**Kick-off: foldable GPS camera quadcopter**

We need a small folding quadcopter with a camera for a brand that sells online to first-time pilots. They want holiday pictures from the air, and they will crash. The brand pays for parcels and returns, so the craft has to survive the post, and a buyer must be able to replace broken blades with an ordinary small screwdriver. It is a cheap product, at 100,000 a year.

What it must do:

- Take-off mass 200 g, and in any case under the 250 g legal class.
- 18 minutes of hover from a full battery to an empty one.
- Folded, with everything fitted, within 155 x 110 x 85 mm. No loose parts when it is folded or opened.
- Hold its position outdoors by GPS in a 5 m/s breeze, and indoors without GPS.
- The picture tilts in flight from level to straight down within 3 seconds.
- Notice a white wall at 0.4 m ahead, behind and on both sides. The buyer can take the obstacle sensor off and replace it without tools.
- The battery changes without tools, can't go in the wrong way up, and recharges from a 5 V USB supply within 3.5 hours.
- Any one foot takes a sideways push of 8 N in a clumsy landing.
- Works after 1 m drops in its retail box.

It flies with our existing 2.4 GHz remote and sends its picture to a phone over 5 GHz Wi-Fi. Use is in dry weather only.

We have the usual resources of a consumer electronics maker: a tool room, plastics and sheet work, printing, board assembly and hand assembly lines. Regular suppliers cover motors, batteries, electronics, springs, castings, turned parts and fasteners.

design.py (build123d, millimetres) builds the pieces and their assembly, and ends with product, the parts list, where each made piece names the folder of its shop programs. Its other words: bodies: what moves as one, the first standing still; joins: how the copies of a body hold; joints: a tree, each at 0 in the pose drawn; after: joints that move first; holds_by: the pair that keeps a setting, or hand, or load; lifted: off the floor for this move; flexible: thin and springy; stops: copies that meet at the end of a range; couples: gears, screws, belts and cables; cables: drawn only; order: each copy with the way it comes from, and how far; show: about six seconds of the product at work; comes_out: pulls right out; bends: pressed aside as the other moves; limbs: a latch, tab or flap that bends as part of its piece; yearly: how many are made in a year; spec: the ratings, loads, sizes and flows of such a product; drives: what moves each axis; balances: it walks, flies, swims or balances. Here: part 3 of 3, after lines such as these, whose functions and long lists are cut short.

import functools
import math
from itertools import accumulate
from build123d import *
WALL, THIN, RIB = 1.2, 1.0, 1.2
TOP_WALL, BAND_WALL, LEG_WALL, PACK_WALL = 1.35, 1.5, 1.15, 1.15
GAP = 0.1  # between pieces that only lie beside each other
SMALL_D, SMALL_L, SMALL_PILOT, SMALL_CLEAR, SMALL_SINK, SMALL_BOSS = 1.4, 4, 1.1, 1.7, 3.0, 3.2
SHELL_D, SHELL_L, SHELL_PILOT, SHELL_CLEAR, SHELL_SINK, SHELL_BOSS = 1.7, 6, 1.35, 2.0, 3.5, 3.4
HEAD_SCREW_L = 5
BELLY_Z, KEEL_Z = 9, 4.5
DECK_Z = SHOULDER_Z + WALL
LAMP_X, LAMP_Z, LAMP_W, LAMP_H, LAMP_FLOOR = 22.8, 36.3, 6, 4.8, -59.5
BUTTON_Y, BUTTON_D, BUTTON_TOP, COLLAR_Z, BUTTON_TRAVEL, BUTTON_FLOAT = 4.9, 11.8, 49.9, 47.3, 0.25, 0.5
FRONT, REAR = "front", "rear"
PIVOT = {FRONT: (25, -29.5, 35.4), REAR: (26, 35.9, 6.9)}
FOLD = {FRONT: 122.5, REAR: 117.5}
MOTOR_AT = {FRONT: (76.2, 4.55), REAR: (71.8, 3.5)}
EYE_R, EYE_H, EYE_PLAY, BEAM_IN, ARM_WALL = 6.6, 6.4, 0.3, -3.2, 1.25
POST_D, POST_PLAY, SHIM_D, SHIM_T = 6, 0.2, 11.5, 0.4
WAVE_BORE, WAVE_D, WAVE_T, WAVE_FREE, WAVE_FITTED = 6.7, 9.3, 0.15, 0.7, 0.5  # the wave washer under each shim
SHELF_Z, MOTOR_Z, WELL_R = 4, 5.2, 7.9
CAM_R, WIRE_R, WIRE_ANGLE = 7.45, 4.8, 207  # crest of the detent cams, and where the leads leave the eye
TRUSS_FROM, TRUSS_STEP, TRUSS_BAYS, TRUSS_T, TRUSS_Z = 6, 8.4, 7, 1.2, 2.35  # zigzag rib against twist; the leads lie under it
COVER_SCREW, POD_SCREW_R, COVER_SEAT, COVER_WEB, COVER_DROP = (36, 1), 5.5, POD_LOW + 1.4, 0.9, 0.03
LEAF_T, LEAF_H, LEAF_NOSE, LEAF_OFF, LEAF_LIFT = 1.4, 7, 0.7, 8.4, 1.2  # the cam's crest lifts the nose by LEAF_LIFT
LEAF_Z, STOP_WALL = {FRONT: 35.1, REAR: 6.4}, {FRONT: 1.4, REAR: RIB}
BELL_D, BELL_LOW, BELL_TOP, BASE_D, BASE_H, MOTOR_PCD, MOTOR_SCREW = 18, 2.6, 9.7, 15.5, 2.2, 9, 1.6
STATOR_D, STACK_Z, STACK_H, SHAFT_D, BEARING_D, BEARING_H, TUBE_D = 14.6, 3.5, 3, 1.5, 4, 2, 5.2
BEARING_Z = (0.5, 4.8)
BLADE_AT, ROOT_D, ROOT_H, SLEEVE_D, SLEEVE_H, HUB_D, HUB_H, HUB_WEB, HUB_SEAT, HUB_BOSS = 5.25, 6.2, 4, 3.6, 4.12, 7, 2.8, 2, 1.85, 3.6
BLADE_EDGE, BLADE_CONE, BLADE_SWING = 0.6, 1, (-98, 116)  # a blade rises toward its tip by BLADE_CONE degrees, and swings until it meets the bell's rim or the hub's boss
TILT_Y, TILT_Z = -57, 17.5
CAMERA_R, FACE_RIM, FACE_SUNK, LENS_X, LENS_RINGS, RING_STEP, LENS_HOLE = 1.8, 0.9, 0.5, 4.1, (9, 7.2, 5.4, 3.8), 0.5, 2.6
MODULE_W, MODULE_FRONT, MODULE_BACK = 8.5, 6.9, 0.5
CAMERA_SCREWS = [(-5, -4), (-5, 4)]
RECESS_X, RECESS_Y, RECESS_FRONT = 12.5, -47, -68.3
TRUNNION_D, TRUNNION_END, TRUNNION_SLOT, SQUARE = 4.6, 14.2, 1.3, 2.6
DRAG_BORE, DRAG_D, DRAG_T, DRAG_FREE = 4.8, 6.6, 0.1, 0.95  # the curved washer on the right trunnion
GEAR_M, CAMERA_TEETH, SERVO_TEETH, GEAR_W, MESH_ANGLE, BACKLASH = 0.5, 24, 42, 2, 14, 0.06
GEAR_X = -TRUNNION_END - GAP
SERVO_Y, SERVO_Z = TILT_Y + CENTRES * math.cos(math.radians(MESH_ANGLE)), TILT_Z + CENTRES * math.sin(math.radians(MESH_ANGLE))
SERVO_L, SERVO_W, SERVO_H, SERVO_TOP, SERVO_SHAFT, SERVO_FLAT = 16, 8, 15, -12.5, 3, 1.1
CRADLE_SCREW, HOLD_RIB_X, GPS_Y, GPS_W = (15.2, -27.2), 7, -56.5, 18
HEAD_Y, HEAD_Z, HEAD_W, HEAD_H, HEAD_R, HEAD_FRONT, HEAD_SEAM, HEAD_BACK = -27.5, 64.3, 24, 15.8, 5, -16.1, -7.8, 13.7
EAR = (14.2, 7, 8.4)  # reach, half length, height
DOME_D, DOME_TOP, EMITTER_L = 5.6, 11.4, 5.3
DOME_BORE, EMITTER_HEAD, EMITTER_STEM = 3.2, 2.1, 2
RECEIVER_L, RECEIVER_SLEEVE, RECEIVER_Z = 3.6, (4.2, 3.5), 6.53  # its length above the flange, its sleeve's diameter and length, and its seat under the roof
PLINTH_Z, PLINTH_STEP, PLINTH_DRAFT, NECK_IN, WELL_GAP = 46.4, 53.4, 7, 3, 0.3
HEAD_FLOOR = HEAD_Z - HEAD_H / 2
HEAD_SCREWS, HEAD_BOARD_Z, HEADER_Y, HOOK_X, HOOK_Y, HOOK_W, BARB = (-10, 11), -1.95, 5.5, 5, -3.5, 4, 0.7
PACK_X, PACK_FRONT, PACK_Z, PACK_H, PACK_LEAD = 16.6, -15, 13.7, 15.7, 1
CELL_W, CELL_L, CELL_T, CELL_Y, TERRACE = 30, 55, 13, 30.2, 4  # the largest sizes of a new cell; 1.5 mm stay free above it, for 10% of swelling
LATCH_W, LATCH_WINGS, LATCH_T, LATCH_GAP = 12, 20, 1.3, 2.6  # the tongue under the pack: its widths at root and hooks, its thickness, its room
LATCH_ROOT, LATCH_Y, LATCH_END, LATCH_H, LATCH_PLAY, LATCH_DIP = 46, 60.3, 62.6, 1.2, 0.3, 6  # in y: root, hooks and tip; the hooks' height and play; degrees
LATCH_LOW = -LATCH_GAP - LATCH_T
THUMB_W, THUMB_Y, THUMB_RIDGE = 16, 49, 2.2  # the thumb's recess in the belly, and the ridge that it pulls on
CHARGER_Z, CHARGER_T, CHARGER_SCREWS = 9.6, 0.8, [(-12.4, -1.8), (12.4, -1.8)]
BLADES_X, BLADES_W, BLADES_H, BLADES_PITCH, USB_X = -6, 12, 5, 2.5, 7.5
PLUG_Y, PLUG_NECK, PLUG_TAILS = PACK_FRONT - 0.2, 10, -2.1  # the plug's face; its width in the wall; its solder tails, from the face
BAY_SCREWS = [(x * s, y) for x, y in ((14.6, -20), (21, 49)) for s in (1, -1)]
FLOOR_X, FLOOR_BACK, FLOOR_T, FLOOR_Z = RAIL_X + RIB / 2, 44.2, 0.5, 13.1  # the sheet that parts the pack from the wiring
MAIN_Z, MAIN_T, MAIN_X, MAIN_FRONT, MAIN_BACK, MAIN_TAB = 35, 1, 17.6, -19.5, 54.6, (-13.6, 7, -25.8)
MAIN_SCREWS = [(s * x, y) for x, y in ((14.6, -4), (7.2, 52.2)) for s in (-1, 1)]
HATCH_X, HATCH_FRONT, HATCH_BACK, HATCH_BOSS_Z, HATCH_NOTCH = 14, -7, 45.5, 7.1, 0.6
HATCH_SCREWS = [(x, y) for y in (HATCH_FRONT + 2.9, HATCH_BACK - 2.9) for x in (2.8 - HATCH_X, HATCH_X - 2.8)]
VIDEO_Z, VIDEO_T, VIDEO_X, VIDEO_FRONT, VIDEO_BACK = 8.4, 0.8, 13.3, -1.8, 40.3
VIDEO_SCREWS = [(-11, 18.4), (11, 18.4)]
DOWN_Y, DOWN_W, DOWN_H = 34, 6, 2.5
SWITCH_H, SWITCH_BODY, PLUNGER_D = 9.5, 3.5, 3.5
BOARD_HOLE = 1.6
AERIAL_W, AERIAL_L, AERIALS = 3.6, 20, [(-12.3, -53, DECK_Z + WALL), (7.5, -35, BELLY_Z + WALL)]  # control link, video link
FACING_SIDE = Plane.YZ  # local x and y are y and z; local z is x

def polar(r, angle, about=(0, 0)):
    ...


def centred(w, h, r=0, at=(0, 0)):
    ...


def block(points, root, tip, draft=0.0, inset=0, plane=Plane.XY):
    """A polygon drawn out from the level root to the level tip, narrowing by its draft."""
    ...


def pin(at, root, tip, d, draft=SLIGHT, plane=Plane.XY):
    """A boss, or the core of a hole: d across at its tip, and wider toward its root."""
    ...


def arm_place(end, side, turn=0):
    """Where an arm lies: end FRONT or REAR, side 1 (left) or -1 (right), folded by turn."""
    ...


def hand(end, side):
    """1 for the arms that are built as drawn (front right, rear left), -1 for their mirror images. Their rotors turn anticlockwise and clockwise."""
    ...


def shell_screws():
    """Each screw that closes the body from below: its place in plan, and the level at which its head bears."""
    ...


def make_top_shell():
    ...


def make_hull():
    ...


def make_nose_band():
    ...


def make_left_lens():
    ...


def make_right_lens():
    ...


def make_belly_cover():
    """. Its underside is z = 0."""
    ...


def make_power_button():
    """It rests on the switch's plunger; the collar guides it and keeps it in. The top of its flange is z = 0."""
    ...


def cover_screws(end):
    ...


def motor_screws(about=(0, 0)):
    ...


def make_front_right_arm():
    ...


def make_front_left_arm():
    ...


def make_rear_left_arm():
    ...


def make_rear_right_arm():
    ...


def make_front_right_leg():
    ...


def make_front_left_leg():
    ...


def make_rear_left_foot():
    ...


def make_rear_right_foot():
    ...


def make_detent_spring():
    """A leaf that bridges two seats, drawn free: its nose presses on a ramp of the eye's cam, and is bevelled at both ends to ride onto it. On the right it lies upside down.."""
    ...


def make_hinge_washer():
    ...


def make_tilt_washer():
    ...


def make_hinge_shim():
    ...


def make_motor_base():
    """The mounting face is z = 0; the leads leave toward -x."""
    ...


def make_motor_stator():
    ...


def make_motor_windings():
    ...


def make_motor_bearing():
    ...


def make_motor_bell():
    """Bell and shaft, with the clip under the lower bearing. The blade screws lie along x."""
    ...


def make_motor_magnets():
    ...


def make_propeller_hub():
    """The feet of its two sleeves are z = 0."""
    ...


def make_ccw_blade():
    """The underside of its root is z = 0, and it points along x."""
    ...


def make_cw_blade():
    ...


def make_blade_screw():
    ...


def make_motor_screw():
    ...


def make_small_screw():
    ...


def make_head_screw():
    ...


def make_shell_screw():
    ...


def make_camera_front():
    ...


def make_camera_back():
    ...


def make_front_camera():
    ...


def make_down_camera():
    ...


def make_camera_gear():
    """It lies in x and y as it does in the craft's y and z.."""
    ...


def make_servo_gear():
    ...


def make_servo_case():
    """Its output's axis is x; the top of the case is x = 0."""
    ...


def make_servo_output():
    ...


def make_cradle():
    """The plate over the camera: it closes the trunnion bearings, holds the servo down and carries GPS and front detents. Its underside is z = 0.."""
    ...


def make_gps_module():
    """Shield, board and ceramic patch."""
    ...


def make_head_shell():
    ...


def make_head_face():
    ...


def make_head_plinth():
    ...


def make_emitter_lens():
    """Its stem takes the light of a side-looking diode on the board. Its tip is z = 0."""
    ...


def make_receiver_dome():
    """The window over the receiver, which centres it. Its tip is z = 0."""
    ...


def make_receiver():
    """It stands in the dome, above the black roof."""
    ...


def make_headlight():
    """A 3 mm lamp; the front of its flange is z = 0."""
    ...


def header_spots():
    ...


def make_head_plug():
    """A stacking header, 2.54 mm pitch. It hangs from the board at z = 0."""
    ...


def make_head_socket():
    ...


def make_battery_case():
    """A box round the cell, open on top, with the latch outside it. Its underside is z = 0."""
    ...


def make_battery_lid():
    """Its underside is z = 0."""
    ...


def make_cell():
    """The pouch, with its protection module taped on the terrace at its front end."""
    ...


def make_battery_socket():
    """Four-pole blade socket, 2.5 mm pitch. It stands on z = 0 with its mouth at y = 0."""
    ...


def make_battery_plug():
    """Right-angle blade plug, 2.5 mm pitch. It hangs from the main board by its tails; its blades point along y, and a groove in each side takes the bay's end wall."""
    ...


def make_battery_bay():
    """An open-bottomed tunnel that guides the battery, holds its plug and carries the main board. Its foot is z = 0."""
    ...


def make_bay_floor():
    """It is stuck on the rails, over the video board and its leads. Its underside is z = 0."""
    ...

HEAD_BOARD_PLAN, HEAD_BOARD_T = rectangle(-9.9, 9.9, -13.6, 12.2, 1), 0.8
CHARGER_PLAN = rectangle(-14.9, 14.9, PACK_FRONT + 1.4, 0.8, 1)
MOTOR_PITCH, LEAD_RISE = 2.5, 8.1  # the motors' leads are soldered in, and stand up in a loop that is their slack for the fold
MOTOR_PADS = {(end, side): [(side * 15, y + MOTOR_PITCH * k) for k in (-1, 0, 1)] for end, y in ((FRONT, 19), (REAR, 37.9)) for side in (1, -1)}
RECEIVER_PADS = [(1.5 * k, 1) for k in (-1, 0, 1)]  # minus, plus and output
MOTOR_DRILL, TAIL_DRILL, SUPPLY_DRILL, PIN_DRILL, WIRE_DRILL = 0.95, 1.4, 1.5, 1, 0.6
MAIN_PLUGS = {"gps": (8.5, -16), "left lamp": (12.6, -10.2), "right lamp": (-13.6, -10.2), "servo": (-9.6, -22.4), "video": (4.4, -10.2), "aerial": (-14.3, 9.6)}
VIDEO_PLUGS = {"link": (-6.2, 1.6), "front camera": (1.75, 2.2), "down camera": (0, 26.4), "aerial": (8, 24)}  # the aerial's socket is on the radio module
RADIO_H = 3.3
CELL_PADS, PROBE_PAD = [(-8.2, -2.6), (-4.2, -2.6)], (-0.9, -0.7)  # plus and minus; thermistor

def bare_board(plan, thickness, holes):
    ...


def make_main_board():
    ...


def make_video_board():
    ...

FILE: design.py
def make_head_board():
    return bare_board(HEAD_BOARD_PLAN, HEAD_BOARD_T, [([(x, HEADER_Y) for x, _ in header_spots()], PIN_DRILL), (RECEIVER_PADS, WIRE_DRILL)])


def make_charger_board():
    return bare_board(CHARGER_PLAN, CHARGER_T, [(CHARGER_SCREWS, BOARD_HOLE), (CELL_PADS, SUPPLY_DRILL)])


def make_switch_body():
    """Tactile switch 6 x 6, surface mount."""
    with BuildPart() as body:
        Box(6, 6, SWITCH_BODY, align=(Align.CENTER, Align.CENTER, Align.MIN))
        with GridLocations(7.5, 4.5, 2, 2):
            Box(1.5, 0.7, 0.3, align=(Align.CENTER, Align.CENTER, Align.MIN))
        add([pin((0, 0), SWITCH_BODY, SWITCH_BODY - 1, PLUNGER_D + 0.1, 0), pin((0, 0), SWITCH_BODY - 0.5, SWITCH_BODY - 1.5 - BUTTON_TRAVEL, PLUNGER_D + 1.1, 0)], mode=Mode.SUBTRACT)
    return body.part


def make_switch_plunger():
    with BuildPart() as plunger:
        add([pin((0, 0), SWITCH_BODY - 1, SWITCH_H, PLUNGER_D, 0), pin((0, 0), SWITCH_BODY - 0.5, SWITCH_BODY - 1.5, PLUNGER_D + 1, 0)])
        chamfer(plunger.edges().sort_by(Axis.Z)[-1], 0.15)
    return plunger.part


def make_aerial():
    """A self-adhesive film aerial with a solder lug at its rear end."""
    with BuildPart() as aerial:
        add([block(centred(AERIAL_W, AERIAL_L, 0.5), 0, 0.3), block(centred(2, 2, at=(0, AERIAL_L / 2 - 1.5)), 0.3, 1.2)])
    return aerial.part


# ---------------------------------------------------------------- places
ARMS = [(FRONT, 1), (FRONT, -1), (REAR, 1), (REAR, -1)]
ARM_NAMES = ["front left", "front right", "rear left", "rear right"]
ROTOR_ANGLES = [56.5, 123.5, 129.5, 59.5]  # of each hub, from x
SPLAY = {FRONT: 0, REAR: 6}  # folded blades point outward by so much


def in_arm(end, side, u, v, z):
    return arm_place(end, side) * Pos(u, v * hand(end, side), z)


MOTORS = [in_arm(end, side, *MOTOR_AT[end], MOTOR_Z) for end, side in ARMS]
ROTORS = [Location(motor.position, (0, 0, angle)) for motor, angle in zip(MOTORS, ROTOR_ANGLES)]
BLADES = [[rotor * Rot(0, 0, turn) * Pos(BLADE_AT, 0, BELL_TOP + 0.02) for turn in (0, 180)] for rotor in ROTORS]
CAMERA = Pos(0, TILT_Y, TILT_Z)
SERVO = Pos(SERVO_TOP, SERVO_Y, SERVO_Z)
HEAD = Pos(0, HEAD_Y, HEAD_Z)
PACK = Pos(0, 0, PACK_Z)
UPWARD, FORWARD, BACKWARD = Rot(180, 0, 0), Rot(90, 0, 0), Rot(-90, 0, 0)  # turn a screw to be driven upward; turn z to the front, or to the back
EMITTERS = {"front": Pos(0, HEAD_FRONT + FACE_SUNK - EMITTER_HEAD, 0) * FORWARD, "rear": Pos(0, HEAD_BACK + 1.5, 0) * BACKWARD, "left": Pos(EAR[0] + 1.6, 0, 0) * Rot(0, 90, 0), "right": Pos(-EAR[0] - 1.6, 0, 0) * Rot(0, -90, 0)}
MAIN_TOP, VIDEO_TOP, CHARGER_TOP = MAIN_Z + MAIN_T, VIDEO_Z + VIDEO_T, PACK_Z + CHARGER_Z + CHARGER_T

if __name__ == "__main__":
    base, stator, windings, bearing, bell, magnets = make_motor_base(), make_motor_stator(), make_motor_windings(), make_motor_bearing(), make_motor_bell(), make_motor_magnets()
    hub, shim, leaf, emitter, headlight, aerial = make_propeller_hub(), make_hinge_shim(), make_detent_spring(), make_emitter_lens(), make_headlight(), make_aerial()
    washer, cw_blade, small_screw, shell_screw, motor_screw, blade_screw = make_hinge_washer(), make_cw_blade(), make_small_screw(), make_shell_screw(), make_motor_screw(), make_blade_screw()
    assembly = Compound(children=[
        Location() * make_hull(),  # Hull-1
        Location() * make_top_shell(),  # Top shell-1
        Location() * make_nose_band(),  # Nose band-1
        Location() * make_left_lens(),  # Left lens-1
        Location() * make_right_lens(),  # Right lens-1
        *[Pos(side * LAMP_X, LAMP_FLOOR + 1.1, LAMP_Z) * FORWARD * headlight for side in (1, -1)],  # Headlight
        Pos(0, 0, KEEL_Z) * make_belly_cover(),  # Belly cover-1
        Pos(0, BUTTON_Y, COLLAR_Z - BUTTON_FLOAT) * make_power_button(),  # Power button-1
        *[Pos(*at, seat) * UPWARD * shell_screw for at, seat in shell_screws()],  # Shell screw
        arm_place(FRONT, 1) * make_front_left_arm(),  # Front left arm-1
        arm_place(FRONT, -1) * make_front_right_arm(),  # Front right arm-1
        arm_place(REAR, 1) * make_rear_left_arm(),  # Rear left arm-1
        arm_place(REAR, -1) * make_rear_right_arm(),  # Rear right arm-1
        arm_place(FRONT, 1) * make_front_left_leg(),  # Front left leg-1
        arm_place(FRONT, -1) * make_front_right_leg(),  # Front right leg-1
        arm_place(REAR, 1) * make_rear_left_foot(),  # Rear left foot-1
        arm_place(REAR, -1) * make_rear_right_foot(),  # Rear right foot-1
        *[in_arm(end, side, *at, COVER_SEAT) * UPWARD * small_screw for end, side in ARMS for at in cover_screws(end)],  # Arm screw
        *[in_arm(end, side, 0, 0, -SHIM_T) * shim for end, side in ARMS],  # Hinge shim
        *[in_arm(end, side, 0, 0, -SHIM_T - WAVE_FITTED) * washer for end, side in ARMS],  # Hinge washer
        *[Location((side * (PIVOT[end][0] - LEAF_OFF), PIVOT[end][1], LEAF_Z[end] + LEAF_H * (side < 0)), (0, 90 - 90 * side, 0)) * leaf for end, side in ARMS],  # Detent spring
        *[motor * base for motor in MOTORS],  # Motor base
        *[motor * stator for motor in MOTORS],  # Motor stator
        *[motor * windings for motor in MOTORS],  # Motor windings
        *[motor * Pos(0, 0, z) * bearing for motor in MOTORS for z in BEARING_Z],  # Motor bearing
        *[rotor * bell for rotor in ROTORS],  # Motor bell
        *[rotor * magnets for rotor in ROTORS],  # Motor magnets
        *[motor * Pos(*at, SHELF_Z - MOTOR_Z) * UPWARD * motor_screw for motor in MOTORS for at in motor_screws()],  # Motor screw
        *[rotor * Pos(0, 0, BELL_TOP) * hub for rotor in ROTORS],  # Propeller hub
        *[place * cw_blade for k in (0, 3) for place in BLADES[k]],  # CW blade
        *[place * make_ccw_blade() for k in (1, 2) for place in BLADES[k]],  # CCW blade
        *[rotor * Pos(x, 0, BELL_TOP + SLEEVE_H + HUB_SEAT) * blade_screw for rotor in ROTORS for x in (BLADE_AT, -BLADE_AT)],  # Blade screw
        CAMERA * make_camera_front(),  # Camera front-1
        CAMERA * make_camera_back(),  # Camera back-1
        CAMERA * Pos(LENS_X, 0, 0) * make_front_camera(),  # Front camera-1
        *[CAMERA * Pos(x, THIN, z) * BACKWARD * small_screw for x, z in CAMERA_SCREWS],  # Camera screw
        CAMERA * Location((DRAG_FREE - RECESS_X - GAP, 0, 0), (0, -90, 0)) * make_tilt_washer(),  # Tilt washer-1
        CAMERA * FACING_SIDE.offset(GEAR_X - GEAR_W).location * make_camera_gear(),  # Camera gear-1
        Pos(0, SERVO_Y, SERVO_Z) * FACING_SIDE.offset(GEAR_X - GEAR_W).location * make_servo_gear(),  # Servo gear-1
        SERVO * make_servo_case(),  # Tilt servo case-1
        SERVO * make_servo_output(),  # Tilt servo output-1
        Pos(0, 0, DECK_Z) * make_cradle(),  # Cradle-1
        *[Pos(side * CRADLE_SCREW[0], CRADLE_SCREW[1], DECK_Z + WALL) * small_screw for side in (1, -1)],  # Cradle screw
        Pos(0, GPS_Y, DECK_Z + WALL) * make_gps_module(),  # GPS module-1
        Pos(AERIALS[0]) * aerial,  # Control aerial-1
        Pos(AERIALS[1]) * aerial,  # Video aerial-1
        Pos(0, 0, FLOOR_Z) * make_bay_floor(),  # Bay floor-1
        PACK * make_battery_bay(),  # Battery bay-1
        *[Pos(*at, PACK_Z + WALL) * small_screw for at in BAY_SCREWS],  # Bay screw
        Pos(BLADES_X, PLUG_Y, CHARGER_TOP) * make_battery_plug(),  # Battery plug-1
        Pos(0, 0, MAIN_Z) * make_main_board(),  # Main board-1
        *[Pos(*at, MAIN_TOP) * small_screw for at in MAIN_SCREWS],  # Main board screw
        Pos(0, BUTTON_Y, MAIN_TOP) * make_switch_body(),  # Power switch body-1
        Pos(0, BUTTON_Y, MAIN_TOP) * make_switch_plunger(),  # Power switch plunger-1
        Pos(0, HEAD_Y + HEADER_Y, MAIN_TOP) * make_head_socket(),  # Head socket-1
        Pos(0, 0, VIDEO_Z) * make_video_board(),  # Video board-1
        Pos(0, DOWN_Y, VIDEO_Z - DOWN_H) * make_down_camera(),  # Down camera-1
        *[Pos(*at, VIDEO_TOP) * small_screw for at in VIDEO_SCREWS],  # Video board screw
        *[Pos(*at, HATCH_BOSS_Z - WALL) * UPWARD * small_screw for at in HATCH_SCREWS],  # Belly screw
        HEAD * make_head_shell(),  # Head shell-1
        HEAD * make_head_face(),  # Head face-1
        Pos(0, HEAD_Y, PLINTH_Z) * make_head_plinth(),  # Head plinth-1
        HEAD * Pos(0, 0, HEAD_BOARD_Z) * make_head_board(),  # Head board-1
        HEAD * Pos(0, HEADER_Y, HEAD_BOARD_Z) * make_head_plug(),  # Head plug-1
        *[HEAD * place * emitter for place in EMITTERS.values()],  # Emitter lens
        HEAD * Pos(0, 0, RECEIVER_Z) * make_receiver(),  # Receiver-1
        HEAD * Pos(0, 0, DOME_TOP) * make_receiver_dome(),  # Receiver dome-1
        *[Pos(0, HEAD_Y + y, HEAD_FLOOR - WALL) * UPWARD * make_head_screw() for y in HEAD_SCREWS],  # Head screw
        PACK * make_battery_case(),  # Battery case-1
        PACK * Pos(0, 0, PACK_H) * make_battery_lid(),  # Battery lid-1
        PACK * Pos(0, CELL_Y, PACK_WALL) * make_cell(),  # Cell-1
        PACK * Pos(0, 0, CHARGER_Z) * make_charger_board(),  # Charger board-1
        Pos(BLADES_X, PACK_FRONT, CHARGER_TOP) * make_battery_socket(),  # Battery socket-1
        *[Pos(*at, CHARGER_TOP) * small_screw for at in CHARGER_SCREWS],  # Charger screw
    ])


# ---------------------------------------------------------------- product
UP, DOWN, AHEAD, ASTERN, LEFT, RIGHT = [0, 0, 1], [0, 0, -1], [0, -1, 0], [0, 1, 0], [1, 0, 0], [-1, 0, 0]
GREY, BLACK = "#50555e plastic", "#2b2b2c plastic"
MOTOR = "brushless outrunner motor 1503, 4200 KV, 0.19 ohm, 3.7 V, 5 A, 9 slots and 12 poles, shaft 1.5, with tinned 26 AWG leads"
TILT_SERVO = "micro servo 2 g with potentiometer, 3.7 V, gears 250:1, 0.02 N m"
SWITCH = "SMD push button 6 mm square with a long plunger, 1.6 N, 50 mA"
SMALL_SCREW, SHELL_SCREW = f"TAPPING {SMALL_D}x{SMALL_L}", f"TAPPING {SHELL_D}x{SHELL_L}"
ARM_PIECES = [name.capitalize() + " arm" for name in ARM_NAMES]
LEG_PIECES = [name.capitalize() + (" leg" if end == FRONT else " foot") for name, (end, _) in zip(ARM_NAMES, ARMS)]
BLADE_COPIES = [["CW blade-1", "CW blade-2"], ["CCW blade-1", "CCW blade-2"], ["CCW blade-3", "CCW blade-4"], ["CW blade-3", "CW blade-4"]]


def made(names, material, finish):
    return {name: {"folder": name.lower().replace(" ", "_"), "material": material, "finish": finish} for name in names}


def bought(what, material, finish, grams, **more):
    return {"bought": what, "material": material, "finish": finish, "grams": grams, **more}


def copies(piece, count, group=0):
    return [f"{piece}-{group * count + k + 1}" for k in range(count)]


def put(pieces, way, travel):
    return {"put": [pieces] if isinstance(pieces, str) else pieces, "from": way, "travel": travel}


def tapped(spots, d, pitch, z0, z1):
    return [{"male": False, "d": d, "pitch": pitch, "from": [*at, z0], "to": [*at, z1]} for at in spots]


def motor_parts(k):
    return [f"Motor {part}-{k + 1}" for part in ("base", "stator", "windings")] + copies("Motor bearing", 2, k), [f"Motor {part}-{k + 1}" for part in ("bell", "magnets")]


def stowed(k):
    """Rotor k with its blades laid together along the arm."""
    (end, side), name = ARMS[k], ARM_NAMES[k]
    along = arm_place(end, side).orientation.Z + 180 - hand(end, side) * SPLAY[end]
    return {f"{name} rotor": round((along - 90 - ROTOR_ANGLES[k] + 180) % 360 - 180, 1), f"{name} blade 1": 90, f"{name} blade 2": -90}


def clear_to_fold(k):
    """A front arm's leg swings through the place of the open rear arm, which folds first."""
    return stowed(k) | (stowed(k + 2) | {f"{ARM_NAMES[k + 2]} fold": FOLD[REAR]} if ARMS[k][0] == FRONT else {})


def rotors_at(turns):
    return {f"{name} rotor": hand(*ARMS[k]) * 360 * turns for k, name in enumerate(ARM_NAMES)}


def cable(d, colour, *points):
    """points: (place, direction) on the frame, or (place, direction, body)."""
    return {"d": d, "finish": f"{colour} plastic", "through": [[p[2] if len(p) > 2 else "frame", [round(v, 2) for v in p[0]], [round(v, 3) for v in p[1]]] for p in points]}


def ribbon(d, colours, *points):
    """Wires that lie side by side along x."""
    return [cable(d, colour, *(((x + (k - (len(colours) - 1) / 2) * d, y, z), way) for (x, y, z), way in points)) for k, colour in enumerate(colours)]


def down_to(at, level, radius, side=1):
    """A lead that runs astern turns down to a pad or plug of the main board."""
    x, y = at
    return [((x, y - radius, level), ASTERN), ((x, y, level - radius), DOWN), ((x, y, MAIN_TOP), DOWN)]


def motor_lead(arm_index, k):
    """Phase k of one motor: down through the pod, along the channel, round the post, out through the eye, and in a free bow to its hole in the main board."""
    (end, side), body = ARMS[arm_index], f"{ARM_NAMES[arm_index]} arm"
    (u, v), (x, y, z), pad = MOTOR_AT[end], PIVOT[end], MOTOR_PADS[end, side][k]
    low, lane, leave = 3.5 - 0.9 * k, (3.15 + 0.87 * k, TRUSS_Z - 0.5), WIRE_ANGLE + 13 * (k - 1)
    tangent = lambda a: (*polar(1, a + 90), 0)
    local = [((u - 5.3, v + k - 1, MOTOR_Z + STACK_Z - 0.7), DOWN), ((u - 5.3, v + k - 1, 5.4), DOWN), ((u - 8.4, v + k - 1, lane[1]), RIGHT), ((u - 17, *lane), RIGHT),
             ((11, *lane), RIGHT), ((3, WIRE_R, low), RIGHT), *(((*polar(WIRE_R, a), low), tangent(a)) for a in (90, 125, leave - 38)), ((*polar(WIRE_R, leave), EYE_H + 0.3), UP)]
    origin = in_arm(end, side, 0, 0, 0).position
    inside = [(in_arm(end, side, *p).position, in_arm(end, side, *d).position - origin, body) for p, d in local]
    bend, lane = 2.4, side * (14.6 - 0.9 * k)
    level = MAIN_TOP + LEAD_RISE + bend
    if end == FRONT:
        outside = [((side * 17.4, y + 0.9 * (k - 1), 44.2), (-side, 0, 0)), ((lane, y + 5.5, 44), ASTERN), ((lane, -6, 44), ASTERN), ((lane, 11, level), ASTERN)]
    else:
        rise = 29.6 - 0.9 * k
        outside = [((side * 21.3, rise + 3, 19.5), (-side * 0.5, -0.3, 0.8)), ((side * 18.9, rise, 26), UP), ((side * 18.8, rise, 37.5), UP), ((lane, rise, level - bend), UP)]
    if k:
        outside.append(((lane, pad[1] - bend - MOTOR_PITCH, level), ASTERN))
    outside += down_to(pad, level, bend)
    return cable(0.8, ("red", "yellow", "black")[k], *inside, *outside)


def lamp_lead(side, k):
    x, y = MAIN_PLUGS["left lamp" if side > 0 else "right lamp"]
    z = LAMP_Z + 0.8 - 1.6 * k
    return cable(0.5, ("red", "black")[k], ((side * LAMP_X, LAMP_FLOOR + 2.1, z), ASTERN), ((side * 20.6, -54.8, z), (-side, 0.1, 0)), ((side * (12.4 - 0.6 * k), -48, 38), ASTERN),
                 ((side * (11.8 - 0.6 * k), -22, 42), ASTERN), *down_to((x - side * (k - 0.5), y), 42, 2))


def receiver_lead(k):
    """It lies in a loop toward the face, long enough to seat the receiver before the board slides in."""
    (x, y), (d, length), bend, reach = RECEIVER_PADS[k], RECEIVER_SLEEVE, 1.6, -7
    high, board = RECEIVER_Z - length + 1, HEAD_BOARD_Z + HEAD_BOARD_T
    path = [((x / 3, -d / 2, high), AHEAD), ((x / 3, reach, high), AHEAD), ((x / 3, reach - bend, high - bend), DOWN), ((x / 3, reach, high - 2 * bend), ASTERN),
            ((x, y - bend, board + bend), ASTERN), ((x, y, board), DOWN)]
    return cable(0.5, ("black", "red", "white")[k], *(((HEAD * Pos(at)).position, way) for at, way in path))


product = {
    "name": "VAK W7 folding GPS camera quadcopter",
    "yearly": 100000,
    "pieces": {
        **made(["Hull", "Top shell", "Nose band", "Belly cover", "Power button", *ARM_PIECES, *LEG_PIECES, "Battery case", "Battery lid"], "ABS", GREY),
        **made(["Camera front", "Camera back", "Cradle", "Battery bay", "Head shell", "Head face", "Head plinth"], "ABS", BLACK),
        **made(["Left lens", "Right lens"], "PC", "clear"),
        **made(["Emitter lens", "Receiver dome"], "PC", "black plastic"),  # its dye lets infrared through
        **made(["Bay floor"], "PC", "black plastic"),
        **made(["Propeller hub", "CW blade", "CCW blade"], "PA6", BLACK),
        **made(["Camera gear"], "acetal (POM)", "white plastic"),
        **made(["Servo gear"], "PA6", "white plastic"),
        **made(["Main board", "Video board", "Head board", "Charger board"], "FR4", "green"),
        "Detent spring": {"folder": "detent_spring", "material": "acetal (POM)", "finish": "white plastic", "flexible": True},
        "Hinge shim": bought("acetal shim washer 6.1 x 11.5 x 0.4", "acetal", "white plastic", 0.04),
        "Hinge washer": bought(f"wave spring washer {WAVE_BORE} x {WAVE_D} x {WAVE_T}, 3 waves, {WAVE_FREE} high when free, 15 N at {WAVE_FITTED}", "stainless spring steel", "steel", 0.04, flexible=True),
        "Tilt washer": bought(f"curved spring washer {DRAG_BORE} x {DRAG_D} x {DRAG_T}, {DRAG_FREE} high when free, 1.7 N at 0.75", "stainless spring steel", "steel", 0.013, flexible=True),
        "Motor base": bought(MOTOR, "aluminium", "black anodised", 1.1, threads=tapped(motor_screws(), MOTOR_SCREW, 0.35, 0, BASE_H)),
        "Motor stator": bought(MOTOR, "electrical steel", "dark grey paint", 1.6),
        "Motor windings": bought(MOTOR, "copper", "copper", 1.2),
        "Motor bearing": bought(MOTOR, "steel", "steel", 0.12),
        "Motor bell": bought(MOTOR, "steel and aluminium", "chrome", 3.2, threads=tapped([(BLADE_AT, 0), (-BLADE_AT, 0)], 2, 0.4, BELL_TOP, BELL_TOP - 2)),
        "Motor magnets": bought(MOTOR, "neodymium magnet", "nickel", 1.1),
        "Motor screw": bought("pan head screw M1.6 x 3, cross recess, with locking patch", "steel", "zinc steel", 0.1, threads=[{"male": True, "d": MOTOR_SCREW, "pitch": 0.35, "from": [0, 0, 0], "to": [0, 0, -3]}]),
        "Blade screw": bought("wafer head screw M2 x 8, cross recess, with locking patch", "steel", "blackened steel", 0.33, threads=[{"male": True, "d": 2, "pitch": 0.4, "from": [0, 0, 0], "to": [0, 0, -8]}]),
        "Shell screw": {"bought": SHELL_SCREW},
        **{f"{name} screw": {"bought": SMALL_SCREW} for name in ("Arm", "Camera", "Cradle", "Bay", "Main board", "Video board", "Belly", "Charger")},
        "Head screw": {"bought": f"TAPPING {SMALL_D}x{HEAD_SCREW_L}"},
        "Headlight": bought("white LED 3 mm, 3 V 20 mA, with leads and plug", "epoxy", "white plastic", 0.15),
        "Receiver": bought("infrared receiver module 38 kHz, round 3 mm, 2.7 to 5.5 V 1 mA, with three leads in a black sleeve", "epoxy", "black plastic", 0.15),
        "Front camera": bought("camera module 8.5 x 8.5, 1080p, two MIPI lanes, 2.8 V 0.2 W, with micro-coax lead", "plastic and glass", "#1c2a2c plastic", 0.8),
        "Down camera": bought("optical flow camera module 6 x 6, VGA, SPI, 2.8 V 0.1 W, with flat lead, on tape", "plastic and glass", "black plastic", 0.25),
        "Tilt servo case": bought(TILT_SERVO, "plastic", "black plastic", 2.1),
        "Tilt servo output": bought(TILT_SERVO, "acetal", "white plastic", 0.1),
        "GPS module": bought("GPS and compass module 18 x 18 with ceramic patch, 3 V 40 mA, on foam tape", "ceramic", "#c8a27c plastic", 5.5),
        "Control aerial": bought("self-adhesive film aerial 2.4 GHz with U.FL lead", "polyimide", "black plastic", 0.1),
        "Video aerial": bought("self-adhesive film aerial 5 GHz with U.FL lead", "polyimide", "black plastic", 0.1),
        "Battery plug": bought("blade battery connector, 4 poles, 2.5 mm pitch, 10 A a pole, right-angle plug 11 mm high with guide grooves", "brass and nylon", "black plastic", 1.2),
        "Battery socket": bought("blade battery connector, 4 poles, 2.5 mm pitch, 10 A a pole, socket", "brass and nylon", "black plastic", 0.8),
        "Power switch body": bought(SWITCH, "pa6", "black plastic", 0.25),
        "Power switch plunger": bought(SWITCH, "pom", "grey plastic", 0.09),
        "Head socket": bought("pin socket 1 x 4, 2.54 mm pitch", "brass and nylon", "black plastic", 0.4),
        "Head plug": bought("stacking pin header 1 x 4, 2.54 mm pitch, 16.5 mm high", "brass and nylon", "black plastic", 0.8),
        "Cell": bought("lithium polymer pouch cell 133055, 3.7 V, 2000 mAh, 7.4 Wh, 15 C, with 20 A protection module and thermistor", "lithium polymer", "aluminium", 43),
    },
    "bodies": {
        "frame": ["Hull-1"],
        **{f"{name} arm": [f"{ARM_PIECES[k]}-1", f"{LEG_PIECES[k]}-1", *copies("Arm screw", 3, k), *copies("Motor screw", 3, k), *motor_parts(k)[0]] for k, name in enumerate(ARM_NAMES)},
        **{f"{name} rotor": [*motor_parts(k)[1], f"Propeller hub-{k + 1}", *copies("Blade screw", 2, k)] for k, name in enumerate(ARM_NAMES)},
        **{f"{name} blade {n + 1}": [BLADE_COPIES[k][n]] for k, name in enumerate(ARM_NAMES) for n in (0, 1)},
        "camera": ["Camera front-1", "Camera back-1", "Front camera-1", *copies("Camera screw", 2), "Camera gear-1"],
        "servo": ["Tilt servo output-1", "Servo gear-1"],
        "button": ["Power button-1", "Power switch plunger-1"],
        "battery": ["Battery case-1", "Battery lid-1", "Cell-1", "Charger board-1", "Battery socket-1", *copies("Charger screw", 2)],
    },
    "joins": [
        ["Left lens-1", "Nose band-1", "glue"], ["Right lens-1", "Nose band-1", "glue"], *([lamp, "Nose band-1", "glue"] for lamp in copies("Headlight", 2)),
        ["Camera gear-1", "Camera front-1", "press"], ["Servo gear-1", "Tilt servo output-1", "press"], ["Power button-1", "Power switch plunger-1", "rests"],
        ["GPS module-1", "Cradle-1", "glue"], ["Control aerial-1", "Cradle-1", "glue"], ["Video aerial-1", "Hull-1", "glue"], ["Down camera-1", "Video board-1", "glue"],
        ["Front camera-1", "Camera front-1", "glue"], ["Bay floor-1", "Hull-1", "glue"], ["Battery plug-1", "Main board-1", "solder"],
        ["Power switch body-1", "Main board-1", "solder"], ["Head socket-1", "Main board-1", "solder"], ["Head plug-1", "Head board-1", "solder"], ["Battery socket-1", "Charger board-1", "solder"],
        ["Emitter lens-1", "Head face-1", "glue"], *([copy, "Head shell-1", "glue"] for copy in (*copies("Emitter lens", 4)[1:], "Receiver-1", "Receiver dome-1")),
        ["Head plinth-1", "Top shell-1", "snap"], ["Cell-1", "Battery case-1", "glue"], ["Battery lid-1", "Battery case-1", "weld"],
    ],

    "joints": [
        *({"name": f"{name} fold", "type": "hinge", "on": "frame", "moves": f"{name} arm", "at": arm_place(*ARMS[k]).position, "axis": [0, 0, -hand(*ARMS[k])], "range": [0, FOLD[ARMS[k][0]]],
           "after": clear_to_fold(k), "lifted": True, "holds_by": [f"Detent spring-{k + 1}", f"{ARM_PIECES[k]}-1"]} for k, name in enumerate(ARM_NAMES)),
        *({"name": f"{name} rotor", "type": "hinge", "on": f"{name} arm", "moves": f"{name} rotor", "at": ROTORS[k].position, "axis": UP} for k, name in enumerate(ARM_NAMES)),
        *({"name": f"{name} blade {n + 1}", "type": "hinge", "on": f"{name} rotor", "moves": f"{name} blade {n + 1}", "at": BLADES[k][n].position, "axis": UP,
           "range": sorted(hand(*ARMS[k]) * end for end in BLADE_SWING), "holds_by": "load"}
          for k, name in enumerate(ARM_NAMES) for n in (0, 1)),
        {"name": "camera tilt", "type": "hinge", "on": "frame", "moves": "camera", "at": CAMERA.position, "axis": LEFT, "range": [0, 90]},
        {"name": "servo", "type": "hinge", "on": "frame", "moves": "servo", "at": SERVO.position, "axis": LEFT},
        {"name": "button", "type": "slide", "on": "frame", "moves": "button", "at": [0, BUTTON_Y, COLLAR_Z], "axis": DOWN, "range": [0, BUTTON_TRAVEL]},  # the cap also floats up to its collar
        {"name": "battery", "type": "slide", "on": "frame", "moves": "battery", "at": [0, CELL_Y, PACK_Z + PACK_H / 2], "axis": ASTERN, "range": [0, 80], "comes_out": True,
         "after": {"latch": LATCH_DIP}, "holds_by": ["Battery case-1", "Hull-1"]},
    ],
    # The latch bends as a cantilever: about 5 N under the thumb lift its hooks by 1.2, which frees them with 0.3 to spare. Here it turns about its root
    "limbs": [{"name": "latch", "of": "Battery case-1", "box": [[-LATCH_WINGS / 2 - 0.3, LATCH_ROOT + 0.5, LATCH_LOW - THUMB_RIDGE - 0.3], [LATCH_WINGS / 2 + 0.3, LATCH_END + 1, 0.3 - LATCH_GAP]],
               "at": [0, LATCH_ROOT + 0.5, PACK_Z + LATCH_LOW + LATCH_T / 2], "axis": LEFT, "range": [0, LATCH_DIP]}],
    "stops": [{"joint": f"{name} fold", "at": at, "between": [f"{ARM_PIECES[k]}-1", "Top shell-1" if ARMS[k][0] == FRONT else "Hull-1"]} for k, name in enumerate(ARM_NAMES) for at in (0, FOLD[ARMS[k][0]])],
    "couples": [{"follows": "servo", "drive": "camera tilt", "ratio": -CAMERA_TEETH / SERVO_TEETH, "between": ["Servo gear-1", "Camera gear-1"]}],
    # A detent's leaf gives 22 N/mm. With all play taken up it presses its arm on the stop with 9 N, and lets go at about 0.2 N m, or 3 N at the motor.
    # The tilt washer's drag, 0.002 N m, is twenty times the camera's unbalance, and keeps it still within the gears' backlash.
    "bends": [*([f"Detent spring-{k + 1}", f"{piece}-1"] for k, piece in enumerate(ARM_PIECES)), *([f"Hinge washer-{k + 1}", f"Hinge shim-{k + 1}"] for k in range(4)),
              ["Tilt washer-1", "Camera front-1"], ["Tilt washer-1", "Camera back-1"]],
    # A rotor hovers at 6,600 rpm, 0.005 N m, 2.5 A and 2.1 V (0.22 ohm with leads and bridge). Its driver limits it to 4 A: 8,700 rpm at 2.95 V, and the four lift 1.7 times the weight.
    # At 17.5 A the supply sags by 0.5 V, so this lift is there until the cell is down to 3.5 V.
    "drives": [
        *({"joint": f"{name} rotor", "by": [f"Motor stator-{k + 1}", f"Motor bell-{k + 1}"], "rated": 0.006, "peak": 0.0085, "speed": 52000} for k, name in enumerate(ARM_NAMES)),
        {"joint": "camera tilt", "by": ["Tilt servo case-1", "Tilt servo output-1"], "rated": 0.005, "peak": 0.01, "speed": 45},
    ],
    "balances": True,  # it flies
    # VBAT, 3.7 V and 17.5 A at peak: cell > charger board > blade connector > main board, where it reaches only two switches and the button's latch, which works both.
    # VMOTOR, 16 A behind the main switch: four three-phase bridges with their drivers, each held to 4 A by its shunt; three 26 AWG leads, soldered into the board, through each arm to its motor. Back-EMF commutation; no encoder or brake.
    # VSW, 1.5 A behind the small switch: tilt servo (3-core lead), headlights (2 leads each), video board (4-core lead) and obstacle head (4-pin plug; its emitters stand on its board, and three leads go on to the receiver in the dome).
    # 3V0, 0.3 A, from the main board's regulator: flight processor, inertial sensor, barometer, 2.4 GHz receiver (coax to its aerial), GPS and compass (6-core lead).
    # 3V3, 0.8 A, from the video board's converter: video processor (with its own 1V2), Wi-Fi module (coax to its aerial); 2V8 for the front camera (micro-coax through the left trunnion) and the downward one (flat lead).
    # The power button opens both switches without any processor, which cuts bridges and drivers; the emergency stop for flight is on the remote.
    "cables": [
        *(motor_lead(n, k) for n in range(4) for k in range(3)),
        *(lamp_lead(side, k) for side in (1, -1) for k in (0, 1)),
        *(receiver_lead(k) for k in range(3)),
        cable(1.3, "white", ((0, GPS_Y + GPS_W / 2, DECK_Z + WALL + 2.2), ASTERN), ((8.5, -30, 39.5), (0, 1, 0.3)), *down_to(MAIN_PLUGS["gps"], 42, 4.2)),
        *ribbon(0.55, ("brown", "red", "orange"), ((-4, SERVO_Y - SERVO_W / 2 + SERVO_L, SERVO_Z), ASTERN), ((-5.5, -26, 25), UP), ((-9, -28.4, 34), UP), ((MAIN_PLUGS["servo"][0], -28.4, 40), UP),
                *down_to(MAIN_PLUGS["servo"], 43, 3)),
        *ribbon(0.5, ("red", "black", "blue", "white"), ((*VIDEO_PLUGS["link"], VIDEO_TOP + 0.55), AHEAD), ((VIDEO_PLUGS["link"][0], -5, 10.4), AHEAD), ((2, -12, 10.8), (0.8, -1, 0)), ((8.4, -19, 12), AHEAD), ((8.4, -23.5, 17), UP),
                ((8.4, -23.5, 39), UP), ((6.5, -18.5, 43.3), (-0.4, 1, 0)), *down_to(MAIN_PLUGS["video"], 43.3, 3.6)),
        cable(1, "black", ((LENS_X + MODULE_W / 2, TILT_Y - 0.9, TILT_Z), LEFT, "camera"), ((TRUNNION_END - 1, TILT_Y, TILT_Z), LEFT, "camera"), ((16.8, TILT_Y + 4, TILT_Z), ASTERN),
              ((16.6, -44, 16), ASTERN), ((11.4, -28, 12.5), (-0.1, 1, 0)), ((10.8, -18, 11.6), (-0.1, 1, 0)), ((4.6, -7, 10.4), (-0.5, 1, 0)), ((*VIDEO_PLUGS["front camera"], VIDEO_TOP + 0.5), ASTERN)),
        cable(0.8, "grey", ((AERIALS[0][0], AERIALS[0][1] + AERIAL_L / 2 - 0.5, AERIALS[0][2] + 0.8), ASTERN), ((-10, -30, 39), (0, 1, 0.4)), ((-10, -12, 43.2), ASTERN), *down_to(MAIN_PLUGS["aerial"], 39.5, 2.6)),
        cable(0.8, "grey", ((AERIALS[1][0], AERIALS[1][1] + AERIAL_L / 2 - 0.5, AERIALS[1][2] + 0.8), ASTERN), ((6, -20, 10.4), (0, 1, -0.2)), ((7.6, -10, 9), ASTERN), ((8.4, -1, 11.6), (0.2, 1, 0.1)),
              ((8.6, 12, 12), ASTERN), ((*VIDEO_PLUGS["aerial"], VIDEO_TOP + RADIO_H - 0.5), ASTERN)),
        cable(0.15, "orange", ((0, DOWN_Y - DOWN_W / 2, VIDEO_Z - 0.3), AHEAD), ((*VIDEO_PLUGS["down camera"], VIDEO_Z - 0.1), AHEAD)),
        *(cable(d, colour, ((x, CELL_Y - CELL_L / 2, CHARGER_TOP + 0.8), (0, -1, 0.6), "battery"), ((x, y, CHARGER_TOP), (0, -0.5, -1), "battery"))
          for (x, y), d, colour in zip([*CELL_PADS, PROBE_PAD], (1.5, 1.5, 0.6), ("red", "black", "white"))),
    ],
    "order": [
        *({"group": f"{name} arm", "steps": [{"put": [f"{ARM_PIECES[k]}-1"]}, put(sum(motor_parts(k), []), UP, 15), put(copies("Motor screw", 3, k), DOWN, 12),
                                             put(f"{LEG_PIECES[k]}-1", DOWN, 15), put(copies("Arm screw", 3, k), DOWN, 10)]} for k, name in enumerate(ARM_NAMES)),
        *({"group": f"{name} propeller", "steps": [{"put": [f"Propeller hub-{k + 1}"]}, put(BLADE_COPIES[k], DOWN, 10)]} for k, name in enumerate(ARM_NAMES)),
        {"group": "nose", "steps": [{"put": ["Nose band-1"]}, put(copies("Headlight", 2), ASTERN, 10), put(["Left lens-1", "Right lens-1"], AHEAD, 15)]},
        {"group": "camera", "steps": [{"put": ["Camera front-1"]}, put("Front camera-1", ASTERN, 15), put("Camera back-1", ASTERN, 15), put(copies("Camera screw", 2), ASTERN, 15),
                                      put("Tilt washer-1", RIGHT, 8), put("Camera gear-1", RIGHT, 8)]},
        {"group": "servo", "steps": [{"put": ["Tilt servo case-1", "Tilt servo output-1"]}, put("Servo gear-1", RIGHT, 8)]},
        {"group": "tilt unit", "steps": [{"put": ["@camera"]}, put("@servo", [0, *polar(1, MESH_ANGLE)], 10)]},
        {"group": "main board", "steps": [{"put": ["Main board-1"]}, put(["Power switch body-1", "Power switch plunger-1"], UP, 10), put("Head socket-1", UP, 10), put("Battery plug-1", DOWN, 10),
                                          put("Power button-1", UP, 10)]},
        {"group": "video board", "steps": [{"put": ["Video board-1"]}, put("Down camera-1", DOWN, 10)]},  # the camera is plugged in and stuck on while both are in the open
        {"group": "belly", "steps": [{"put": ["Belly cover-1"]}, put("@video board", UP, 10), put(copies("Video board screw", 2), UP, 10)]},
        {"group": "head board", "steps": [{"put": ["Head board-1"]}, put("Head plug-1", DOWN, 10)]},
        # the receiver's leads are soldered to the board before both go into the shell
        {"group": "head", "steps": [{"put": ["Head shell-1"]}, put("Receiver-1", DOWN, 20), put("@head board", AHEAD, 30), put("Head face-1", AHEAD, 15), put("Head plinth-1", DOWN, 25), put(copies("Head screw", 2), DOWN, 25),
                                    *(put(lens, way, 10) for lens, way in zip(copies("Emitter lens", 4), (AHEAD, ASTERN, LEFT, RIGHT))), put("Receiver dome-1", UP, 10)]},
        {"group": "charger", "steps": [{"put": ["Charger board-1"]}, put("Battery socket-1", UP, 10)]},
        # the cell's leads are soldered to the charger before both go into the case
        {"group": "battery", "steps": [{"put": ["Battery case-1"]}, put(["@charger", "Cell-1"], UP, 20), put(copies("Charger screw", 2), UP, 20), put("Battery lid-1", UP, 15)]},
        # aerial, front camera and link are plugged into the video board from above, before the bay's floor covers their leads
        {"put": ["Hull-1"]}, put("@belly", DOWN, 15), put(copies("Belly screw", 4), DOWN, 10), put("Video aerial-1", UP, 40), put("@tilt unit", UP, 40), put("Bay floor-1", UP, 30),
        put(copies("Detent spring", 4)[2:], UP, 15), put("Battery bay-1", UP, 35), put(copies("Bay screw", 4), UP, 35),
        put("Cradle-1", UP, 30), put(copies("Cradle screw", 2), UP, 15), put(["GPS module-1", "Control aerial-1"], UP, 15), put("@nose", UP, 15),
        put(copies("Hinge washer", 4), UP, 40), put(copies("Hinge shim", 4), UP, 40), *(put(f"@{name} arm", UP, 50) for name in reversed(ARM_NAMES)), put(copies("Detent spring", 4)[:2], UP, 15),
        put("@main board", UP, 20), put(copies("Main board screw", 4), UP, 15),  # from above, the motors' leads are then soldered in and all others plugged in
        put("Top shell-1", UP, 50), put(copies("Shell screw", 6), DOWN, 35),
        *(put(f"@{name} propeller", UP, 15) for name in ARM_NAMES), put(copies("Blade screw", 8), UP, 15), put("@head", UP, 20), put("@battery", ASTERN, 85),
    ],
    "show": [
        {"move": {"button": BUTTON_TRAVEL}, "seconds": 0.2}, {"move": {"button": 0}, "light": True, "seconds": 0.2},
        {"move": rotors_at(2) | {"camera tilt": 90}, "seconds": 1.5, "steady": True}, {"move": rotors_at(4) | {"camera tilt": 0}, "seconds": 1.5, "steady": True},
        {"move": {joint: value + rotors_at(4)[joint] for k in range(4) for joint, value in stowed(k).items() if "rotor" in joint}, "seconds": 0.5},
        {"move": {joint: value for k in range(4) for joint, value in stowed(k).items() if "blade" in joint}, "seconds": 0.6},
        *({"move": {f"{name} fold": FOLD[end] for name, (e, _) in zip(ARM_NAMES, ARMS) if e == end}, "seconds": 0.9} for end in (REAR, FRONT)),
    ],
    "spec": {"grams": 200, "volts": 3.7, "watts": 24.5, "run_hours": 0.3},
}
